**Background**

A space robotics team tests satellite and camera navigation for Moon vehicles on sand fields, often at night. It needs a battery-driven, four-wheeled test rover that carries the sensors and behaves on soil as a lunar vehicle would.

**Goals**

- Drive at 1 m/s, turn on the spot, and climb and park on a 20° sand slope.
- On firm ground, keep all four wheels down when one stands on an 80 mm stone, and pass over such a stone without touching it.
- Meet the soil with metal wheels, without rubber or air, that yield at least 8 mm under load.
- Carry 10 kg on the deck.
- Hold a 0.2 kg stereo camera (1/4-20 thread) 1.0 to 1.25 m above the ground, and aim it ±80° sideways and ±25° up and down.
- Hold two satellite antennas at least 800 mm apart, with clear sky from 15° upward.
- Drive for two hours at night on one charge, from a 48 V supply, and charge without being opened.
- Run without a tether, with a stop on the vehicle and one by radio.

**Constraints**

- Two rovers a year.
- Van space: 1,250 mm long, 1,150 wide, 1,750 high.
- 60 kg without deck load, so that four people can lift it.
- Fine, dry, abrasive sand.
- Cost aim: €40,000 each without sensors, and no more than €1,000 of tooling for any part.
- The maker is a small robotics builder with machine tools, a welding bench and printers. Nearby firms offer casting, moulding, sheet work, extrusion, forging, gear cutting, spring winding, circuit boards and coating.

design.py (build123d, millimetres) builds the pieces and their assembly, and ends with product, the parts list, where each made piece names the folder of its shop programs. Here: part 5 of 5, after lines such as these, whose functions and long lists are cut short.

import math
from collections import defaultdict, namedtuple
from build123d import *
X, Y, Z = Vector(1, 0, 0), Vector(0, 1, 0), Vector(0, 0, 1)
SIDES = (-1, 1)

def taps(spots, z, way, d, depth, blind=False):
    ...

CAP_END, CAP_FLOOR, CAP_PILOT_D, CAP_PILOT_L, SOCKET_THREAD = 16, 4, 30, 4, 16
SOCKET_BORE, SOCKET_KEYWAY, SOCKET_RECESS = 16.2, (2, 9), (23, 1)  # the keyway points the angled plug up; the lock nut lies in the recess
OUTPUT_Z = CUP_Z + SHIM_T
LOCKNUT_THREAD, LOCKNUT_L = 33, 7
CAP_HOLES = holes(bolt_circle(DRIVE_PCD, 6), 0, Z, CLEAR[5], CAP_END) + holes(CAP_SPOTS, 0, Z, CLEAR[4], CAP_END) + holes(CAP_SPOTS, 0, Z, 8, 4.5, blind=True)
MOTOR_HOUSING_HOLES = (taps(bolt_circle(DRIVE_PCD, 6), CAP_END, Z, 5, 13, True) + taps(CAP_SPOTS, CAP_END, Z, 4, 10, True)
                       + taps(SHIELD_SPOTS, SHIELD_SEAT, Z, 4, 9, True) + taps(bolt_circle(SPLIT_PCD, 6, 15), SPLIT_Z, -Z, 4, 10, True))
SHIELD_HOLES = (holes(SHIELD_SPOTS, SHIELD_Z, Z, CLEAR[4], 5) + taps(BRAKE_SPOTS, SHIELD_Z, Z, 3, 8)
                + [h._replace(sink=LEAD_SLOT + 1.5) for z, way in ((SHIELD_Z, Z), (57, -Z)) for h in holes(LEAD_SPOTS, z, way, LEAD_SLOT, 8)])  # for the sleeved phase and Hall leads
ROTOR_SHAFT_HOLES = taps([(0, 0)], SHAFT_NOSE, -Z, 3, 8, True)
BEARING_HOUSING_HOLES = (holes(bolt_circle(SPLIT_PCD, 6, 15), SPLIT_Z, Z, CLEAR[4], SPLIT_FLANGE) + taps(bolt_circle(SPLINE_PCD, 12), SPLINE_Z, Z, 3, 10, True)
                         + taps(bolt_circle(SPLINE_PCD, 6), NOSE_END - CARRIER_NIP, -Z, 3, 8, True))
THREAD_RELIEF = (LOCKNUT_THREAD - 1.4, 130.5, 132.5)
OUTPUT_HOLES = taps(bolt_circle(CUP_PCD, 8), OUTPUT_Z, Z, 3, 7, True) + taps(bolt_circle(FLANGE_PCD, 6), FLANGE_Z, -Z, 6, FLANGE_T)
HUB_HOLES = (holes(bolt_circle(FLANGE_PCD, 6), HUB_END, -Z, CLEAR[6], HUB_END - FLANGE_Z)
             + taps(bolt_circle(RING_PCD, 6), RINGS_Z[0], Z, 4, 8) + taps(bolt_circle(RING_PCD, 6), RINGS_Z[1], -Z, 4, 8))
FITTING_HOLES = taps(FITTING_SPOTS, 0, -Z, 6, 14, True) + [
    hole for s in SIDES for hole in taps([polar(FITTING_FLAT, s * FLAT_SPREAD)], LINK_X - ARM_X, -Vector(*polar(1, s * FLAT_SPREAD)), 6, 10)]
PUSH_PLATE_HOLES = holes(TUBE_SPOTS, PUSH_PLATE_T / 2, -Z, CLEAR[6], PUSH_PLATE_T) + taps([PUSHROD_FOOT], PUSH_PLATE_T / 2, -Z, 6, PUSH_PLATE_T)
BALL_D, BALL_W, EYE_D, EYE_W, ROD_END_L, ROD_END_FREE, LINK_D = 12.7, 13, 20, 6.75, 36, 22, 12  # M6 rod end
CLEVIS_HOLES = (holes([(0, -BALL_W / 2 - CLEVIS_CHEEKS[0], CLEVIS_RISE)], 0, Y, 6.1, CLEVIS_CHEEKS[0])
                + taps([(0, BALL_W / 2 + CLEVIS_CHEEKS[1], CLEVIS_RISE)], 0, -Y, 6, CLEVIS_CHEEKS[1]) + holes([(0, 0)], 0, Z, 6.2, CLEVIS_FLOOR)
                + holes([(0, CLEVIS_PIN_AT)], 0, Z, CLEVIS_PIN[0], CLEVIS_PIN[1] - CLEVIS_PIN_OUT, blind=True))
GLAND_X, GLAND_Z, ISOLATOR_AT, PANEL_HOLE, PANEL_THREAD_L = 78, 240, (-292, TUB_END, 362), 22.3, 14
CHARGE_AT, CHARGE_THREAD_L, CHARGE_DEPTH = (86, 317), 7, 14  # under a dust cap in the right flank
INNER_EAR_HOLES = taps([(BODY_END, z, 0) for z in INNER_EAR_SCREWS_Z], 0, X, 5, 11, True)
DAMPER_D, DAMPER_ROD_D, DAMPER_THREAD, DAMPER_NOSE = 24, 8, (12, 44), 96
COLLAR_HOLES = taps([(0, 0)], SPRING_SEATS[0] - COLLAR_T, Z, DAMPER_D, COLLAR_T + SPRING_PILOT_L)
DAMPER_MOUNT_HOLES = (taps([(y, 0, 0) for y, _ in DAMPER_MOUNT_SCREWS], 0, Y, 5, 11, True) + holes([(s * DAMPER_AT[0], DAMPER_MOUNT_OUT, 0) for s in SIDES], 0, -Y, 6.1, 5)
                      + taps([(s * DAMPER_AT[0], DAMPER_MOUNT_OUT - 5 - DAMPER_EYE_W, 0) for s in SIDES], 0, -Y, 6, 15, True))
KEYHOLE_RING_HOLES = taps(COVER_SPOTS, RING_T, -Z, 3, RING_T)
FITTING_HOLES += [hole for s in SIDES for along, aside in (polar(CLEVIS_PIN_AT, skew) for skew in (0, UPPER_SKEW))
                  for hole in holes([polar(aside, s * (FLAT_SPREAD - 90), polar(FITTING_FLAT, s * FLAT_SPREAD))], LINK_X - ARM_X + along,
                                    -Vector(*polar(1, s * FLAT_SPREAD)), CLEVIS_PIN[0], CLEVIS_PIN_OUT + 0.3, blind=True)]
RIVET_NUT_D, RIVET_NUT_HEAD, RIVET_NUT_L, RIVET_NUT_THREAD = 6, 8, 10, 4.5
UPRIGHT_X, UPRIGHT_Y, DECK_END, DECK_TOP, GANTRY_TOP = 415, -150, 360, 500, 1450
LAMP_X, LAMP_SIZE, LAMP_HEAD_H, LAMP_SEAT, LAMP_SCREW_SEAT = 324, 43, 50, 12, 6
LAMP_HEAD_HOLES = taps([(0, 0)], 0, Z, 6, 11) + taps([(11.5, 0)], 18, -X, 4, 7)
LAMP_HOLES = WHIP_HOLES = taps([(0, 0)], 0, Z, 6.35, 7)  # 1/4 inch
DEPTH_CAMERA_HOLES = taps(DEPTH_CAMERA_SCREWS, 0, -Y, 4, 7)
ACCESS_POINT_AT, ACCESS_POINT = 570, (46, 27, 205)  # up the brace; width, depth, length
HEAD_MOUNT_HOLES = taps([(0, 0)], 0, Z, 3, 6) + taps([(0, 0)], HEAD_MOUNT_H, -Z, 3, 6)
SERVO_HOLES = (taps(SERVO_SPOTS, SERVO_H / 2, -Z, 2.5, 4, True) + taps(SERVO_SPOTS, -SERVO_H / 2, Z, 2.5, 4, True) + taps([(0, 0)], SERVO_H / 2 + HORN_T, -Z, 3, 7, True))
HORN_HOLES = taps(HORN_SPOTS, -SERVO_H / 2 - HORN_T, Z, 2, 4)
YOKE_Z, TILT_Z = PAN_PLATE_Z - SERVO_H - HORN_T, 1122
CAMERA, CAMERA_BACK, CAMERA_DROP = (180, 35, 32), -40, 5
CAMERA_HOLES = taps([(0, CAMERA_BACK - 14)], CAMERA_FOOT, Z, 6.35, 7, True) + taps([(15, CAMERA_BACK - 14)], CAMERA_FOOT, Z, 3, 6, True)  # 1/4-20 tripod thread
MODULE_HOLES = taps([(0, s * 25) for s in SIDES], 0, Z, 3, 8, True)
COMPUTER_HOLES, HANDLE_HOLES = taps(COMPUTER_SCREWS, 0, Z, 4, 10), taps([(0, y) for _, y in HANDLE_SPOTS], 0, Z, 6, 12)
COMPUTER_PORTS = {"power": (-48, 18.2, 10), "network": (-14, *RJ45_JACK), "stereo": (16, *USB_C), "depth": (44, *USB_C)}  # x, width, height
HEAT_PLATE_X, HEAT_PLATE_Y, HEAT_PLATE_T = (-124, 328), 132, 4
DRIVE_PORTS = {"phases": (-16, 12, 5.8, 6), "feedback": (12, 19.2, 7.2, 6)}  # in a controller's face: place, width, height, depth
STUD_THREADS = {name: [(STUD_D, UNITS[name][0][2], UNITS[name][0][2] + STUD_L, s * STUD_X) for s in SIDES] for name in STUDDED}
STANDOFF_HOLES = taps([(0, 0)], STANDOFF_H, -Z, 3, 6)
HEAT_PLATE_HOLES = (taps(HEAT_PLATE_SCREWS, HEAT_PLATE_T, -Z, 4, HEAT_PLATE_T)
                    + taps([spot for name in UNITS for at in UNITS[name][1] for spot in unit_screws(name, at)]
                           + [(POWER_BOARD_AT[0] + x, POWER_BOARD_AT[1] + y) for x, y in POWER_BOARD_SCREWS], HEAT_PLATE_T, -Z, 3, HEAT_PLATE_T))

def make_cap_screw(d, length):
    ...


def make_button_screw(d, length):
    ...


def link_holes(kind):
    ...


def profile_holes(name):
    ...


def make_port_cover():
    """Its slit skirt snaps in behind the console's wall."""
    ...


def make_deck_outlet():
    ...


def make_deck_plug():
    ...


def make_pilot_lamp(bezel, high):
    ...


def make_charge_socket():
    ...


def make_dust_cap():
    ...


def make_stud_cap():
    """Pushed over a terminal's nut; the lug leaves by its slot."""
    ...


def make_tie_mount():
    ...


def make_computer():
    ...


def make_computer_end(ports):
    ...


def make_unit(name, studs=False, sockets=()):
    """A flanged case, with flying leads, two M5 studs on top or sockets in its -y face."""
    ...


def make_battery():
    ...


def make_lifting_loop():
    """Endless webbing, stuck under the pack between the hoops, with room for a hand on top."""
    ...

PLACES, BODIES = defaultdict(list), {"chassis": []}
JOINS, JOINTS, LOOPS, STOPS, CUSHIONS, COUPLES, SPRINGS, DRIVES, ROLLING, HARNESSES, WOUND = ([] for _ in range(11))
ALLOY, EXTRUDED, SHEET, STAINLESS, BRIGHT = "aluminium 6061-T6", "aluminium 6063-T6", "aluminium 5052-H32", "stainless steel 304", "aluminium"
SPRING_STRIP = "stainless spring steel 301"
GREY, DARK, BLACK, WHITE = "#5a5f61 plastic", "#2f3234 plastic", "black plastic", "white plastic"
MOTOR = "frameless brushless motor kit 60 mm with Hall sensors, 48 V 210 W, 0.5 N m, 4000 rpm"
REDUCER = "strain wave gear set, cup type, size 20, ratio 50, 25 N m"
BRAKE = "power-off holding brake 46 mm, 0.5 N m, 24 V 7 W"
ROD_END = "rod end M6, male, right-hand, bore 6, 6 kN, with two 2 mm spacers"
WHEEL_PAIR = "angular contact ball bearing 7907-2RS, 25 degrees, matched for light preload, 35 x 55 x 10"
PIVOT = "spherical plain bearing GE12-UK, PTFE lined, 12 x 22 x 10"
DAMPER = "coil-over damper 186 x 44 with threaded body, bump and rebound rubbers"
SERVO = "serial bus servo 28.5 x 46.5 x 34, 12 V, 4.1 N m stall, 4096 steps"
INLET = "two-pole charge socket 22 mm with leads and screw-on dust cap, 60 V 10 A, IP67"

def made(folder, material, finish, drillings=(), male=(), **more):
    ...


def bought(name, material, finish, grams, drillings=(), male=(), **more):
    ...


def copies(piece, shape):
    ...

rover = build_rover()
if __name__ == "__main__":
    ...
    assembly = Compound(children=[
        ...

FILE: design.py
        *copies("Computer", make_computer()),  # Computer
        *copies("Computer front", make_computer_end(COMPUTER_PORTS.values())),  # Computer front
        *copies("Computer back", make_computer_end([])),  # Computer back
        *copies("Motor controller", make_unit("Motor controller", sockets=DRIVE_PORTS.values())),  # Motor controller
        *copies("Converter 12 V", make_unit("Converter 12 V")),  # Converter 12 V
        *copies("Converter 5 V", make_unit("Converter 5 V")),  # Converter 5 V
        *copies("Inertial unit", make_unit("Inertial unit", sockets=[(0, 15.1, 6, 5)])),  # Inertial unit
        *copies("Main fuse", make_unit("Main fuse", studs=True)),  # Main fuse
        *copies("Contactor", make_unit("Contactor", studs=True)),  # Contactor
        *copies("Brake chopper", make_unit("Brake chopper")),  # Brake chopper
        *copies("Battery", make_battery()),  # Battery
        *copies("Lifting loop", make_lifting_loop()),  # Lifting loop
        *copies("Deck outlet", make_deck_outlet()),  # Deck outlet
        *copies("Deck plug", make_deck_plug()),  # Deck plug
        *copies("Pilot lamp", make_pilot_lamp(19, 2)),  # Pilot lamp
        *copies("Drive lamp", make_pilot_lamp(26, 6)),  # Drive lamp
        *copies("Charge socket", make_charge_socket()),  # Charge socket
        *copies("Dust cap", make_dust_cap()),  # Dust cap
        *copies("Stud cap", make_stud_cap()),  # Stud cap
        *copies("Port cover", make_port_cover()),  # Port cover
        *copies("Tie mount", make_tie_mount()),  # Tie mount
        *copies("Button screw M4x6", make_button_screw(4, 6)),  # Button screw M4x6
        *copies("Button screw M4x8", make_button_screw(4, 8)),  # Button screw M4x8
        *copies("Button screw M4x10", make_button_screw(4, 10)),  # Button screw M4x10
        *copies("Button screw M4x12", make_button_screw(4, 12)),  # Button screw M4x12
        *copies("Button screw M4x16", make_button_screw(4, 16)),  # Button screw M4x16
        *copies("Button screw M4x25", make_button_screw(4, 25)),  # Button screw M4x25
        *copies("Button screw M6x12", make_button_screw(6, 12)),  # Button screw M6x12
        *copies("Button screw M6x16", make_button_screw(6, 16)),  # Button screw M6x16
        *copies("Button screw M6x30", make_button_screw(6, 30)),  # Button screw M6x30
        *copies("Button screw M6x35", make_button_screw(6, 35)),  # Button screw M6x35
        *copies("Cap screw M2x6", make_cap_screw(2, 6)),  # Cap screw M2x6
        *copies("Cap screw M2.5x6", make_cap_screw(2.5, 6)),  # Cap screw M2.5x6
        *copies("Cap screw M3x6", make_cap_screw(3, 6)),  # Cap screw M3x6
        *copies("Cap screw M3x8", make_cap_screw(3, 8)),  # Cap screw M3x8
        *copies("Cap screw M3x10", make_cap_screw(3, 10)),  # Cap screw M3x10
        *copies("Cap screw M3x12", make_cap_screw(3, 12)),  # Cap screw M3x12
        *copies("Cap screw M3x16", make_cap_screw(3, 16)),  # Cap screw M3x16
        *copies("Cap screw M3x20", make_cap_screw(3, 20)),  # Cap screw M3x20
        *copies("Cap screw M3x35", make_cap_screw(3, 35)),  # Cap screw M3x35
        *copies("Cap screw M4x12", make_cap_screw(4, 12)),  # Cap screw M4x12
        *copies("Cap screw M4x16", make_cap_screw(4, 16)),  # Cap screw M4x16
        *copies("Cap screw M4x20", make_cap_screw(4, 20)),  # Cap screw M4x20
        *copies("Cap screw M5x16", make_cap_screw(5, 16)),  # Cap screw M5x16
        *copies("Cap screw M5x20", make_cap_screw(5, 20)),  # Cap screw M5x20
        *copies("Cap screw M5x30", make_cap_screw(5, 30)),  # Cap screw M5x30
        *copies("Cap screw M5x35", make_cap_screw(5, 35)),  # Cap screw M5x35
        *copies("Cap screw M6x14", make_cap_screw(6, 14)),  # Cap screw M6x14
        *copies("Cap screw M6x22", make_cap_screw(6, 22)),  # Cap screw M6x22
        *copies("Cap screw M6x25", make_cap_screw(6, 25)),  # Cap screw M6x25
        *copies("Cap screw M6x30", make_cap_screw(6, 30)),  # Cap screw M6x30
    ])

    product = {
        "name": "Lunar navigation test rover",
        "yearly": 2,
        "pieces": {
            "Drive cap": made("drive_cap", ALLOY, BRIGHT, CAP_HOLES),
            "Motor housing": made("motor_housing", ALLOY, BRIGHT, MOTOR_HOUSING_HOLES),
            "Bearing housing": made("bearing_housing", ALLOY, BRIGHT, BEARING_HOUSING_HOLES),
            "Seal carrier": made("seal_carrier", ALLOY, BRIGHT),
            "Wheel hub": made("wheel_hub", ALLOY, BRIGHT, HUB_HOLES),
            "Spring ring": made("spring_ring", ALLOY, BRIGHT),
            "Keyhole ring": made("keyhole_ring", ALLOY, BRIGHT, KEYHOLE_RING_HOLES),
            "Hub cover": made("hub_cover", ALLOY, BRIGHT),
            "Cross tube": made("cross_tube", ALLOY, BRIGHT),
            "Tube fitting": made("tube_fitting", ALLOY, BRIGHT, FITTING_HOLES),
            "Drop arm": made("drop_arm", ALLOY, BRIGHT),
            "Pushrod plate": made("pushrod_plate", ALLOY, BRIGHT, PUSH_PLATE_HOLES),
            "Upper link": made("upper_link", ALLOY, BRIGHT, link_holes("Upper link")),
            "Lower link": made("lower_link", ALLOY, BRIGHT, link_holes("Lower link")),
            "Pushrod": made("pushrod", ALLOY, BRIGHT, link_holes("Pushrod")),
            "Left outer ear": made("left_outer_ear", ALLOY, BRIGHT),
            "Right outer ear": made("right_outer_ear", ALLOY, BRIGHT),
            "Left inner ear": made("left_inner_ear", ALLOY, BRIGHT, INNER_EAR_HOLES),
            "Right inner ear": made("right_inner_ear", ALLOY, BRIGHT, INNER_EAR_HOLES),
            "Damper mount": made("damper_mount", ALLOY, BRIGHT, DAMPER_MOUNT_HOLES),
            "Link clevis": made("link_clevis", "aluminium 7075-T6", BRIGHT, CLEVIS_HOLES),
            "End shield": made("end_shield", "steel C45", "blackened steel", SHIELD_HOLES),
            "Rotor shaft": made("rotor_shaft", "stainless steel 303", "stainless steel", ROTOR_SHAFT_HOLES),
            "Output shaft": made("output_shaft", "alloy steel 42CrMo4", "blackened steel", OUTPUT_HOLES, male=[(LOCKNUT_THREAD, OUTPUT_Z, THREAD_RELIEF[1])]),
            "Inner spacer": made("inner_spacer", "stainless steel 303", "stainless steel"),
            "Outer spacer": made("outer_spacer", "stainless steel 303", "stainless steel"),
            "Cup washer": made("cup_washer", STAINLESS, "stainless steel"),
            "Wheel leaf": made("wheel_leaf", SPRING_STRIP, "blackened steel"),
            "Tread band": made("tread_band", SPRING_STRIP, "stainless steel"),
            "Band splice": made("band_splice", SPRING_STRIP, "stainless steel"),
            "Tile row": made("tile_row", STAINLESS, "stainless steel"),
            "Tread rivet": bought("blind rivet ISO 15983 3 x 6, A2", "stainless steel", "stainless steel", 0.4),
            "Crank shaft": made("crank_shaft", "structural steel S355", "black paint"),
            "Long lever": made("long_lever", "structural steel S355", "black paint"),
            "Short lever": made("short_lever", "structural steel S355", "black paint"),
            "Fork spacer": made("fork_spacer", "structural steel S355", "black paint"),
            "Encoder board": made("encoder_board", "FR4", "green"),
            "Suspension spring": made("suspension_spring", "spring steel", "black paint"),
            "End sill": made("end_sill", EXTRUDED, BRIGHT),
            "Side sill": made("side_sill", EXTRUDED, BRIGHT),
            "Top end rail": made("top_end_rail", EXTRUDED, BRIGHT),
            "Top side rail": made("top_side_rail", EXTRUDED, BRIGHT),
            "Corner pillar": made("corner_pillar", EXTRUDED, BRIGHT),
            "Centre pillar": made("centre_pillar", EXTRUDED, BRIGHT),
            "Tub": made("tub", SHEET, BRIGHT),
            "Side panel": made("side_panel", SHEET, BRIGHT),
            "Socket panel": made("socket_panel", SHEET, BRIGHT),
            "Tub shim": made("tub_shim", SHEET, BRIGHT),
            "Link bracket": made("link_bracket", SHEET, BRIGHT),
            "Deck shelf": made("deck_shelf", SHEET, BRIGHT),
            "Stator": bought(MOTOR, "laminated steel and copper", "copper", 140),
            "Rotor": bought(MOTOR, "steel with neodymium magnets", "nickel", 54),
            "Circular spline": bought(REDUCER, "cast iron", "grey steel", 130),
            "Flexspline": bought(REDUCER, "alloy steel", "bright steel", 56),
            "Wave generator": bought(REDUCER, "bearing steel", "bright steel", 84),
            "Brake body": bought(BRAKE, "mild steel", "zinc steel", 177),
            "Brake disc": bought(BRAKE, "steel hub, lined disc", "black plastic", 13),
            "Small bearing inner ring": {"bought": "BEARING 6901"},
            "Small bearing outer ring": {"bought": "BEARING 6901"},
            "Wheel bearing inner ring": bought(WHEEL_PAIR, "bearing steel", "steel", 28),
            "Wheel bearing outer ring": bought(WHEEL_PAIR, "bearing steel", "steel", 47),
            "Encoder magnet": bought("diametrically magnetised disc 4 x 3", "neodymium", "nickel", 0.3),
            "Brake key": bought("parallel key DIN 6885 A 2 x 2 x 6", "steel C45", "steel", 0.2),
            "Reducer key": bought("parallel key DIN 6885 A 3 x 3 x 8", "steel C45", "steel", 0.5),
            "Board spacer": bought("spacer sleeve 3.2 x 6 x 4", "aluminium", BRIGHT, 0.2),
            "Shaft end washer": bought("large washer 3.2 x 12 x 1", "steel", "zinc steel", 0.8),
            "Lip seal": bought("rotary shaft seal 40 x 52 x 7, type AS, nbr", "rubber NBR", "black rubber", 14),
            "Felt seal": bought("graphited felt sealing strip 4 x 5.3, 318 long", "felt", "grey felt", 2.5),
            "Wave washer": bought("wave spring washer for bearing 6901, 23.6 x 19.6 x 0.3, 35 N", "spring steel", "bright steel", 0.3),
            "Friction shim": bought("diamond-coated friction shim for a size 20 strain wave cup", "steel", "nickel", 0.8),
            "Bearing locknut": bought("bearing locknut M33 x 1 with face holes", "steel", "blackened steel", 37, taps([(0, 0)], 0, Z, LOCKNUT_THREAD, LOCKNUT_L)),
            "Cap O-ring": {"bought": "ORING 75x1.5"},
            "Drive socket": bought("keyed hybrid panel socket M16 with leads, 3 pins of 14 A and 12 signal pins, IP67", "brass", "nickel", 14, male=[(SOCKET_THREAD, 0, CAP_FLOOR)]),
            "Socket nut": bought("slotted ring nut M16 x 1.5", "brass", "nickel", 3, taps([(0, 0)], SOCKET_RECESS[1], Z, SOCKET_THREAD, CAP_FLOOR - SOCKET_RECESS[1])),
            "Rod end": bought(ROD_END, "zinc steel", "zinc steel", 13.6, male=[(6, 14, ROD_END_L)]),
            "Rod end ball": bought(ROD_END, "bearing steel", "chrome", 6),
            "Spring pin": bought("slotted spring pin ISO 8752 4 x 10", "spring steel", "blackened steel", 0.6),
            "Pivot bearing inner ring": bought(PIVOT, "bearing steel", "chrome", 9),
            "Pivot bearing outer ring": bought(PIVOT, "steel", "steel", 7),
            "Damper body": bought(DAMPER, "aluminium", "black paint", 85, male=[(DAMPER_D, *DAMPER_THREAD)]),
            "Damper rod": bought(DAMPER, "steel", "chrome", 60),
            "Spring retainer": bought(DAMPER, "aluminium", BRIGHT, 18),
            "Preload collar": bought("spring collar M24 x 1.5 with nylon locking insert, for the coil-over damper", "aluminium", BRIGHT, 14, COLLAR_HOLES),
            "Stop bush": bought(DAMPER, "rubber NR", "black rubber", 12),
            "Rebound bush": bought(DAMPER, "rubber NBR", "black rubber", 1),
            "Washer M6": {"bought": "ISO7089 M6"},
            "Lock nut M6": {"bought": "ISO7040 M6"},
            "Jam nut M6": {"bought": "ISO4035 M6"},
            "Deck post": made("deck_post", EXTRUDED, BRIGHT, profile_holes("Deck post")),
            "Deck side rail": made("deck_side_rail", EXTRUDED, BRIGHT),
            "Cross rail": made("cross_rail", EXTRUDED, BRIGHT),
            "Upright": made("upright", EXTRUDED, BRIGHT),
            "Low crossbar": made("low_crossbar", EXTRUDED, BRIGHT),
            "Camera bar": made("camera_bar", EXTRUDED, BRIGHT, profile_holes("Camera bar")),
            "Front brace": made("front_brace", EXTRUDED, BRIGHT, profile_holes("Front brace")),
            "Rear brace": made("rear_brace", EXTRUDED, BRIGHT, profile_holes("Rear brace")),
            "Left lid": made("left_lid", SHEET, BRIGHT),
            "Right lid": made("right_lid", SHEET, BRIGHT),
            "Battery tray": made("battery_tray", SHEET, BRIGHT),
            "Battery hoop": made("battery_hoop", SHEET, BRIGHT),
            "Gusset": made("gusset", SHEET, "#2c3030 paint"),
            "Marker plate": made("marker_plate", SHEET, "#2c3030 paint"),
            "Head plate": made("head_plate", SHEET, "#2c3030 paint"),
            "Pan plate": made("pan_plate", SHEET, "#2c3030 paint"),
            "Heat plate": made("heat_plate", ALLOY, BRIGHT, HEAT_PLATE_HOLES),
            "Battery mat": made("battery_mat", "foam", "black rubber"),
            "Lamp saddle": made("lamp_saddle", "PA12", GREY),
            "Lamp plate": made("lamp_plate", "PA12", GREY),
            "Depth camera mount": made("depth_camera_mount", "PA12", GREY),
            "Bar clip": made("bar_clip", "PA12", GREY),
            "Whip holder": made("whip_holder", "PA12", GREY),
            "Access point clamp": made("access_point_clamp", "PA12", GREY),
            "Antenna mount": made("antenna_mount", "PA12", DARK),
            "Console": made("console", "PA12", DARK),
            "Left tilt post": made("left_tilt_post", "PA12", BLACK),
            "Right tilt post": made("right_tilt_post", "PA12", BLACK),
            "Pan yoke": made("pan_yoke", "PA12", BLACK),
            "Camera cradle": made("camera_cradle", "PA12", BLACK),
            "Power board": made("power_board", "FR4", "green"),
            "Deck board": made("deck_board", "FR4", "green"),
            "Drive plug": bought("screened angled hybrid plug M16, 3 pins of 14 A and 12 signal pins, IP67", "brass and PUR", BLACK, 16),
            "Cable gland": bought("nylon cable gland M16 x 1.5 for 9 mm cable", "PA6", BLACK, 8, male=[(16, -8, 0)]),
            "Gland nut": bought("gland lock nut M16 x 1.5", "brass", "nickel", 3, taps([(0, 0)], 0, Z, 16, 3)),
            "Panel nut": bought("panel nut M22 x 1", "brass", "nickel", 4, taps([(0, 0)], 0, Z, 22, 3)),
            "Slot nut": bought("slide-in slot nut M4 for 20 mm profile", "mild steel", "zinc steel", 2.3, taps([(0, 0)], -0.6, -Z, 4, 4.4)),
            "Corner bracket": bought("die-cast corner bracket 28 x 28 for 20 mm profile", "aluminium", BRIGHT, 11),
            "Small bracket": bought("die-cast corner bracket 20 x 20 for 20 mm profile", "aluminium", BRIGHT, 7),
            "Pivot base": bought("outer pivot fork for 20 mm profile", "zinc", BRIGHT, 18),
            "Pivot eye": bought("inner pivot fork for 20 mm profile", "zinc", BRIGHT, 14),
            "End cap": bought("end cap for 20 x 40 profile", "PA6", BLACK, 3),
            "Brace strap": bought("hook-and-loop cable strap 15 x 120", "fabric", "black fabric", 2),
            "Bar strap": bought("hook-and-loop cable strap 15 x 110", "fabric", "black fabric", 2),
            "Rail strap": bought("hook-and-loop cable strap 15 x 170", "fabric", "black fabric", 2),
            "Top strap": bought("hook-and-loop cable strap 15 x 150", "fabric", "black fabric", 2),
            "Loom strap": bought("hook-and-loop cable strap 15 x 160", "fabric", "black fabric", 2),
            "Lead strap": bought("hook-and-loop cable strap 15 x 145", "fabric", "black fabric", 2),
            "Tube strap": bought("webbing strap 12 x 350 with buckle", "fabric", "black fabric", 6),
            "Lock nut M5": {"bought": "ISO7040 M5"},
            "Lock nut M4": {"bought": "ISO10511 M4"},
            "Lock nut M3": {"bought": "ISO10511 M3"},
            "Clinch nut M4": {"bought": "CLINCH M4"},
            "Insert M4": {"bought": "INSERT M4x6"},
            "Standoff": bought("male-female hexagon pillar M3 x 8", "brass", "nickel", 1.6, STANDOFF_HOLES, male=[(3, 0.5 - HEAT_PLATE_T, 0)]),
            "Grommet": bought("rubber grommet for an 8 mm hole, 8 x 4, 2 mm panel", "rubber EPDM", "black rubber", 0.6),

            "Rivet nut": bought("blind rivet nut M4, countersunk head, sheet 1.5-3.5, steel", "zinc steel", "zinc steel", 1.2, taps([(0, 0)], -RIVET_NUT_L, Z, 4, RIVET_NUT_THREAD)),
            "Seam tape": bought("self-adhesive aluminium foil tape, 10 mm", "aluminium", BRIGHT, 1),
            "Front edge tape": bought("self-adhesive aluminium foil tape, 48 x 230, for the front edge", "aluminium", BRIGHT, 4),
            "Rear edge tape": bought("self-adhesive aluminium foil tape, 48 x 230, for the rear edge", "aluminium", BRIGHT, 4),
            "Small foil patch": bought("self-adhesive aluminium foil tape, 40 x 40", "aluminium", BRIGHT, 0.5),
            "Large foil patch": bought("self-adhesive aluminium foil tape, 60 x 60", "aluminium", BRIGHT, 1.2),
            "Grommet patch": bought("self-adhesive aluminium foil tape, 75 x 75", "aluminium", BRIGHT, 2),
            "Small crush sleeve": made("small_crush_sleeve", ALLOY, BRIGHT),
            "Large crush sleeve": made("large_crush_sleeve", ALLOY, BRIGHT),
            "Antenna": bought("active multi-band GNSS patch antenna, 3.3 V 15 mA, with RG174 lead", "ASA", DARK, 170),
            "Lamp": bought("LED work lamp 43 mm, 12 V 10 W, with lead", "aluminium", "#2a2426 paint", 95, LAMP_HOLES),
            "Lamp lens": bought("LED work lamp 43 mm, 12 V 10 W, with lead", "silicone", "#f2d21f plastic", 1),
            "Lamp head": bought("mini ball head with clamping lever, M6 foot, 1/4-20 stud", "aluminium", BRIGHT, 48, LAMP_HEAD_HOLES, male=[(6.35, LAMP_HEAD_H, LAMP_HEAD_H + 6)]),
            "Clamp lever": bought("mini ball head with clamping lever, M6 foot, 1/4-20 stud", "zinc", BLACK, 12, male=[(4, -6, 0)]),
            "Depth camera": bought("USB depth camera 106 x 33, 5 V 3 W, with lead", "aluminium", "black paint", 75, DEPTH_CAMERA_HOLES),
            "Depth camera face": bought("USB depth camera 106 x 33, 5 V 3 W, with lead", "TPU", "#c8161d plastic", 25),
            "Stereo camera": bought("USB stereo camera, 120 mm base, 5 V 2 W, with lead", "aluminium", "#e4e4e2 paint", 150, CAMERA_HOLES),
            "Stereo camera face": bought("USB stereo camera, 120 mm base, 5 V 2 W, with lead", "glass", BLACK, 20),
            "Camera screw": bought("knurled camera thumb screw 1/4-20 x 10", "steel", BLACK, 9, male=[(6.35, -10, 0)]),
            "Whip jack": bought("SMA bulkhead jack with RG174 lead", "brass", "brass", 4, male=[(6.35, 0, 9)]),
            "Upright whip": bought("swivel whip aerial 868 MHz, SMA, 115 mm", "TPU", BLACK, 10, WHIP_HOLES),
            "Leaning whip": bought("swivel whip aerial 868 MHz, SMA, 100 mm", "TPU", BLACK, 9, WHIP_HOLES),
            "Access point": bought("outdoor Wi-Fi access point, PoE 24 V 10 W", "ASA", WHITE, 210, male=[(6.35, ACCESS_POINT[2], ACCESS_POINT[2] + 6, s * 12) for s in SIDES]),
            "Access point aerial": bought("swivel Wi-Fi aerial, SMA, 130 mm", "ASA", WHITE, 16, WHIP_HOLES),
            "Head mount": bought("vibration mount 12 x 20, two M3 tapped steel ends", "rubber NR", "black rubber", 4, HEAD_MOUNT_HOLES),
            "Servo case": bought(SERVO, "aluminium and PA6", BLACK, 78, SERVO_HOLES),
            "Servo horn": bought(SERVO, "aluminium", "black paint", 4, HORN_HOLES),
            "Idler bearing inner ring": {"bought": "BEARING 623"},
            "Idler bearing outer ring": {"bought": "BEARING 623"},
            "Positioning receiver": bought("dual-antenna GNSS receiver with CAN, 5 V 2 W", "aluminium", BRIGHT, 110, MODULE_HOLES),
            "Radio modem": bought("868 MHz radio modem with CAN and fail-safe stop contact, 5 V 2 W", "aluminium", BRIGHT, 110, MODULE_HOLES),
            "Network switch": bought("Ethernet switch with 24 V PoE output, 12 V 14 W", "aluminium", BRIGHT, 120, MODULE_HOLES),
            "Isolator": bought("rotary battery isolator switch with M22 neck, 60 V 63 A", "PA6", WHITE, 75, male=[(22, -PANEL_THREAD_L, 0)]),
            "Stop button": bought("latching mushroom emergency stop switch 22 mm, 1 NC, 3 A", "stainless steel", "stainless steel", 38, male=[(22, -PANEL_THREAD_L, 0)]),
            "Stop mushroom": bought("latching mushroom emergency stop switch 22 mm, 1 NC, 3 A", "PC", "#d8261c plastic", 10),
            "Reset button": bought("momentary push switch 22 mm, 1 NO, 3 A", "PC", "#0f9a55 plastic", 22, male=[(22, -PANEL_THREAD_L, 0)]),
            "Lid handle": bought("bridge handle, 132 mm centres, M6 bushes", "PA6-GF30", DARK, 70, HANDLE_HOLES),
            "Computer": bought("fanless navigation computer with CAN, 5 V serial port and logic output, 12 V 40 W", "aluminium", "#d5d7d2 paint", 950, COMPUTER_HOLES),
            "Computer front": bought("fanless navigation computer with CAN, 5 V serial port and logic output, 12 V 40 W", "zinc", "#45494b paint", 130),
            "Computer back": bought("fanless navigation computer with CAN, 5 V serial port and logic output, 12 V 40 W", "zinc", "#45494b paint", 130),
            "Motor controller": bought("brushless servo controller with CAN, RS-422 encoder input, torque-off input and 24 V brake output, 48 V, 8 A, 20 A peak", "aluminium", "black paint", 140),
            "Converter 12 V": bought("DC converter 48 V to 12 V, 120 W, with leads", "aluminium", BRIGHT, 260),
            "Converter 5 V": bought("DC converter 48 V to 5 V, 25 W, with leads", "aluminium", BRIGHT, 80),
            "Inertial unit": bought("inertial measurement unit with CAN, 5 V 1 W", "aluminium", "#d86a1c paint", 45),
            "Main fuse": bought("bolt-down fuse holder with slow fuse 58 V 30 A", "PA6", BLACK, 35, male=STUD_THREADS["Main fuse"]),
            "Contactor": bought("DC contactor 60 V 50 A, coil 48 V 3 W", "PA6", BLACK, 130, male=STUD_THREADS["Contactor"]),
            "Brake chopper": bought("brake chopper with resistor and leads, 57 V threshold, 10 A peak, 25 W", "aluminium", BRIGHT, 95),
            "Battery": bought("lithium-ion battery pack 13S, 48 V 20 Ah, 30 A, 60 A peak, with management board, protection, thermistor and a charge port fused 5 A", "lithium cells in a PC case", "#1f4f9c plastic", 6000),
            "Lifting loop": bought("sewn endless webbing loop 25 x 580", "fabric", "black fabric", 14),
            "Deck outlet": bought("two-pole panel socket 22 mm, 20 A", "PA6", BLACK, 18, male=[(22, -PANEL_THREAD_L, 0)]),
            "Deck plug": bought("two-pole cable plug, 20 A", "PA6", BLACK, 24),
            "Pilot lamp": bought("red LED pilot lamp 16 mm, 12 V 0.2 W, with leads", "PC", "#e0443c plastic", 6, male=[(16, -PANEL_THREAD_L, 0)]),
            "Drive lamp": bought("green LED pilot lamp 16 mm, 12 V 10 mA, with leads", "PC", "#2fe39a plastic", 8, male=[(16, -PANEL_THREAD_L, 0)]),
            "Charge socket": bought(INLET, "PA6", BLACK, 20, male=[(22, -CHARGE_THREAD_L, 0)]),
            "Dust cap": bought(INLET, "PA6", BLACK, 7),
            "Stud cap": bought("insulating cap for an M5 terminal stud", "silicone rubber", "red rubber", 1),
            "Port cover": bought("snap-in blanking cover for a 16 mm port", "PA6", "nickel", 2),
            "Tie mount": bought("self-adhesive cable tie mount 19 x 19", "PA6", BLACK, 0.7),
            "Button screw M4x6": {"bought": "ISO7380 M4x6"},
            "Button screw M4x8": {"bought": "ISO7380 M4x8", "finish": "zinc steel"},
            "Button screw M4x10": {"bought": "ISO7380 M4x10", "finish": "zinc steel"},
            "Button screw M4x12": {"bought": "ISO7380 M4x12"},
            "Button screw M4x16": {"bought": "ISO7380 M4x16"},
            "Button screw M4x25": {"bought": "ISO7380 M4x25"},
            "Button screw M6x12": {"bought": "ISO7380 M6x12"},
            "Button screw M6x16": {"bought": "ISO7380 M6x16"},
            "Button screw M6x30": {"bought": "ISO7380 M6x30"},
            "Button screw M6x35": {"bought": "ISO7380 M6x35"},
            "Cap screw M2x6": {"bought": "ISO4762 M2x6"},
            "Cap screw M2.5x6": {"bought": "ISO4762 M2.5x6"},
            "Cap screw M3x6": {"bought": "ISO4762 M3x6"},
            "Cap screw M3x8": {"bought": "ISO4762 M3x8"},
            "Cap screw M3x10": {"bought": "ISO4762 M3x10"},
            "Cap screw M3x12": {"bought": "ISO4762 M3x12"},
            "Cap screw M3x16": {"bought": "ISO4762 M3x16"},
            "Cap screw M3x20": {"bought": "ISO4762 M3x20"},
            "Cap screw M3x35": {"bought": "ISO4762 M3x35"},
            "Cap screw M4x12": {"bought": "ISO4762 M4x12"},
            "Cap screw M4x16": {"bought": "ISO4762 M4x16"},
            "Cap screw M4x20": {"bought": "ISO4762 M4x20"},
            "Cap screw M5x16": {"bought": "ISO4762 M5x16"},
            "Cap screw M5x20": {"bought": "ISO4762 M5x20"},
            "Cap screw M5x30": {"bought": "ISO4762 M5x30"},
            "Cap screw M5x35": {"bought": "ISO4762 M5x35"},
            "Cap screw M6x14": {"bought": "ISO4762 M6x14"},
            "Cap screw M6x22": {"bought": "ISO4762 M6x22"},
            "Cap screw M6x25": {"bought": "ISO4762 M6x25"},
            "Cap screw M6x30": {"bought": "ISO4762 M6x30"},
        },
        "bodies": BODIES,
        "joins": JOINS,
        "joints": JOINTS,
        "loops": LOOPS,
        "stops": STOPS,
        "bends": CUSHIONS,
        "couples": COUPLES,
        "springs": SPRINGS,
        "drives": DRIVES,
        "rolls": {"along": [0, -1, 0], "wheels": ROLLING},
        "order": rover.steps,
        "show": [{"move": {"roll": 700, "pan": -70, "tilt": 20}, "light": True, "seconds": 1.5},
                 {"move": {"roll": 1100, "front left crank": 15, "front right crank": 4, "pan": -25}, "seconds": 1},
                 {"move": {"roll": 1500, "front left crank": 0, "front right crank": 0, "rear left crank": 15, "rear right crank": 4, "pan": 25}, "seconds": 1},
                 {"move": {"roll": 1800, "rear left crank": 0, "rear right crank": 0, "pan": 70, "tilt": -20}, "seconds": 1},
                 {"move": {"pan": 0, "tilt": 0}, "seconds": 1.5}],
        "tools": [{"on": "Stereo camera-1", "at": [0, UPRIGHT_Y + CAMERA_BACK - CAMERA[1], TILT_Z - CAMERA_DROP], "payload_kg": 0.2}],
        "carries": [{"on": ["Deck side rail-1", "Deck side rail-2"], "newtons": 100}],
        "harnesses": HARNESSES,
        "spec": {"grams": 60000, "volts": 48},
    }
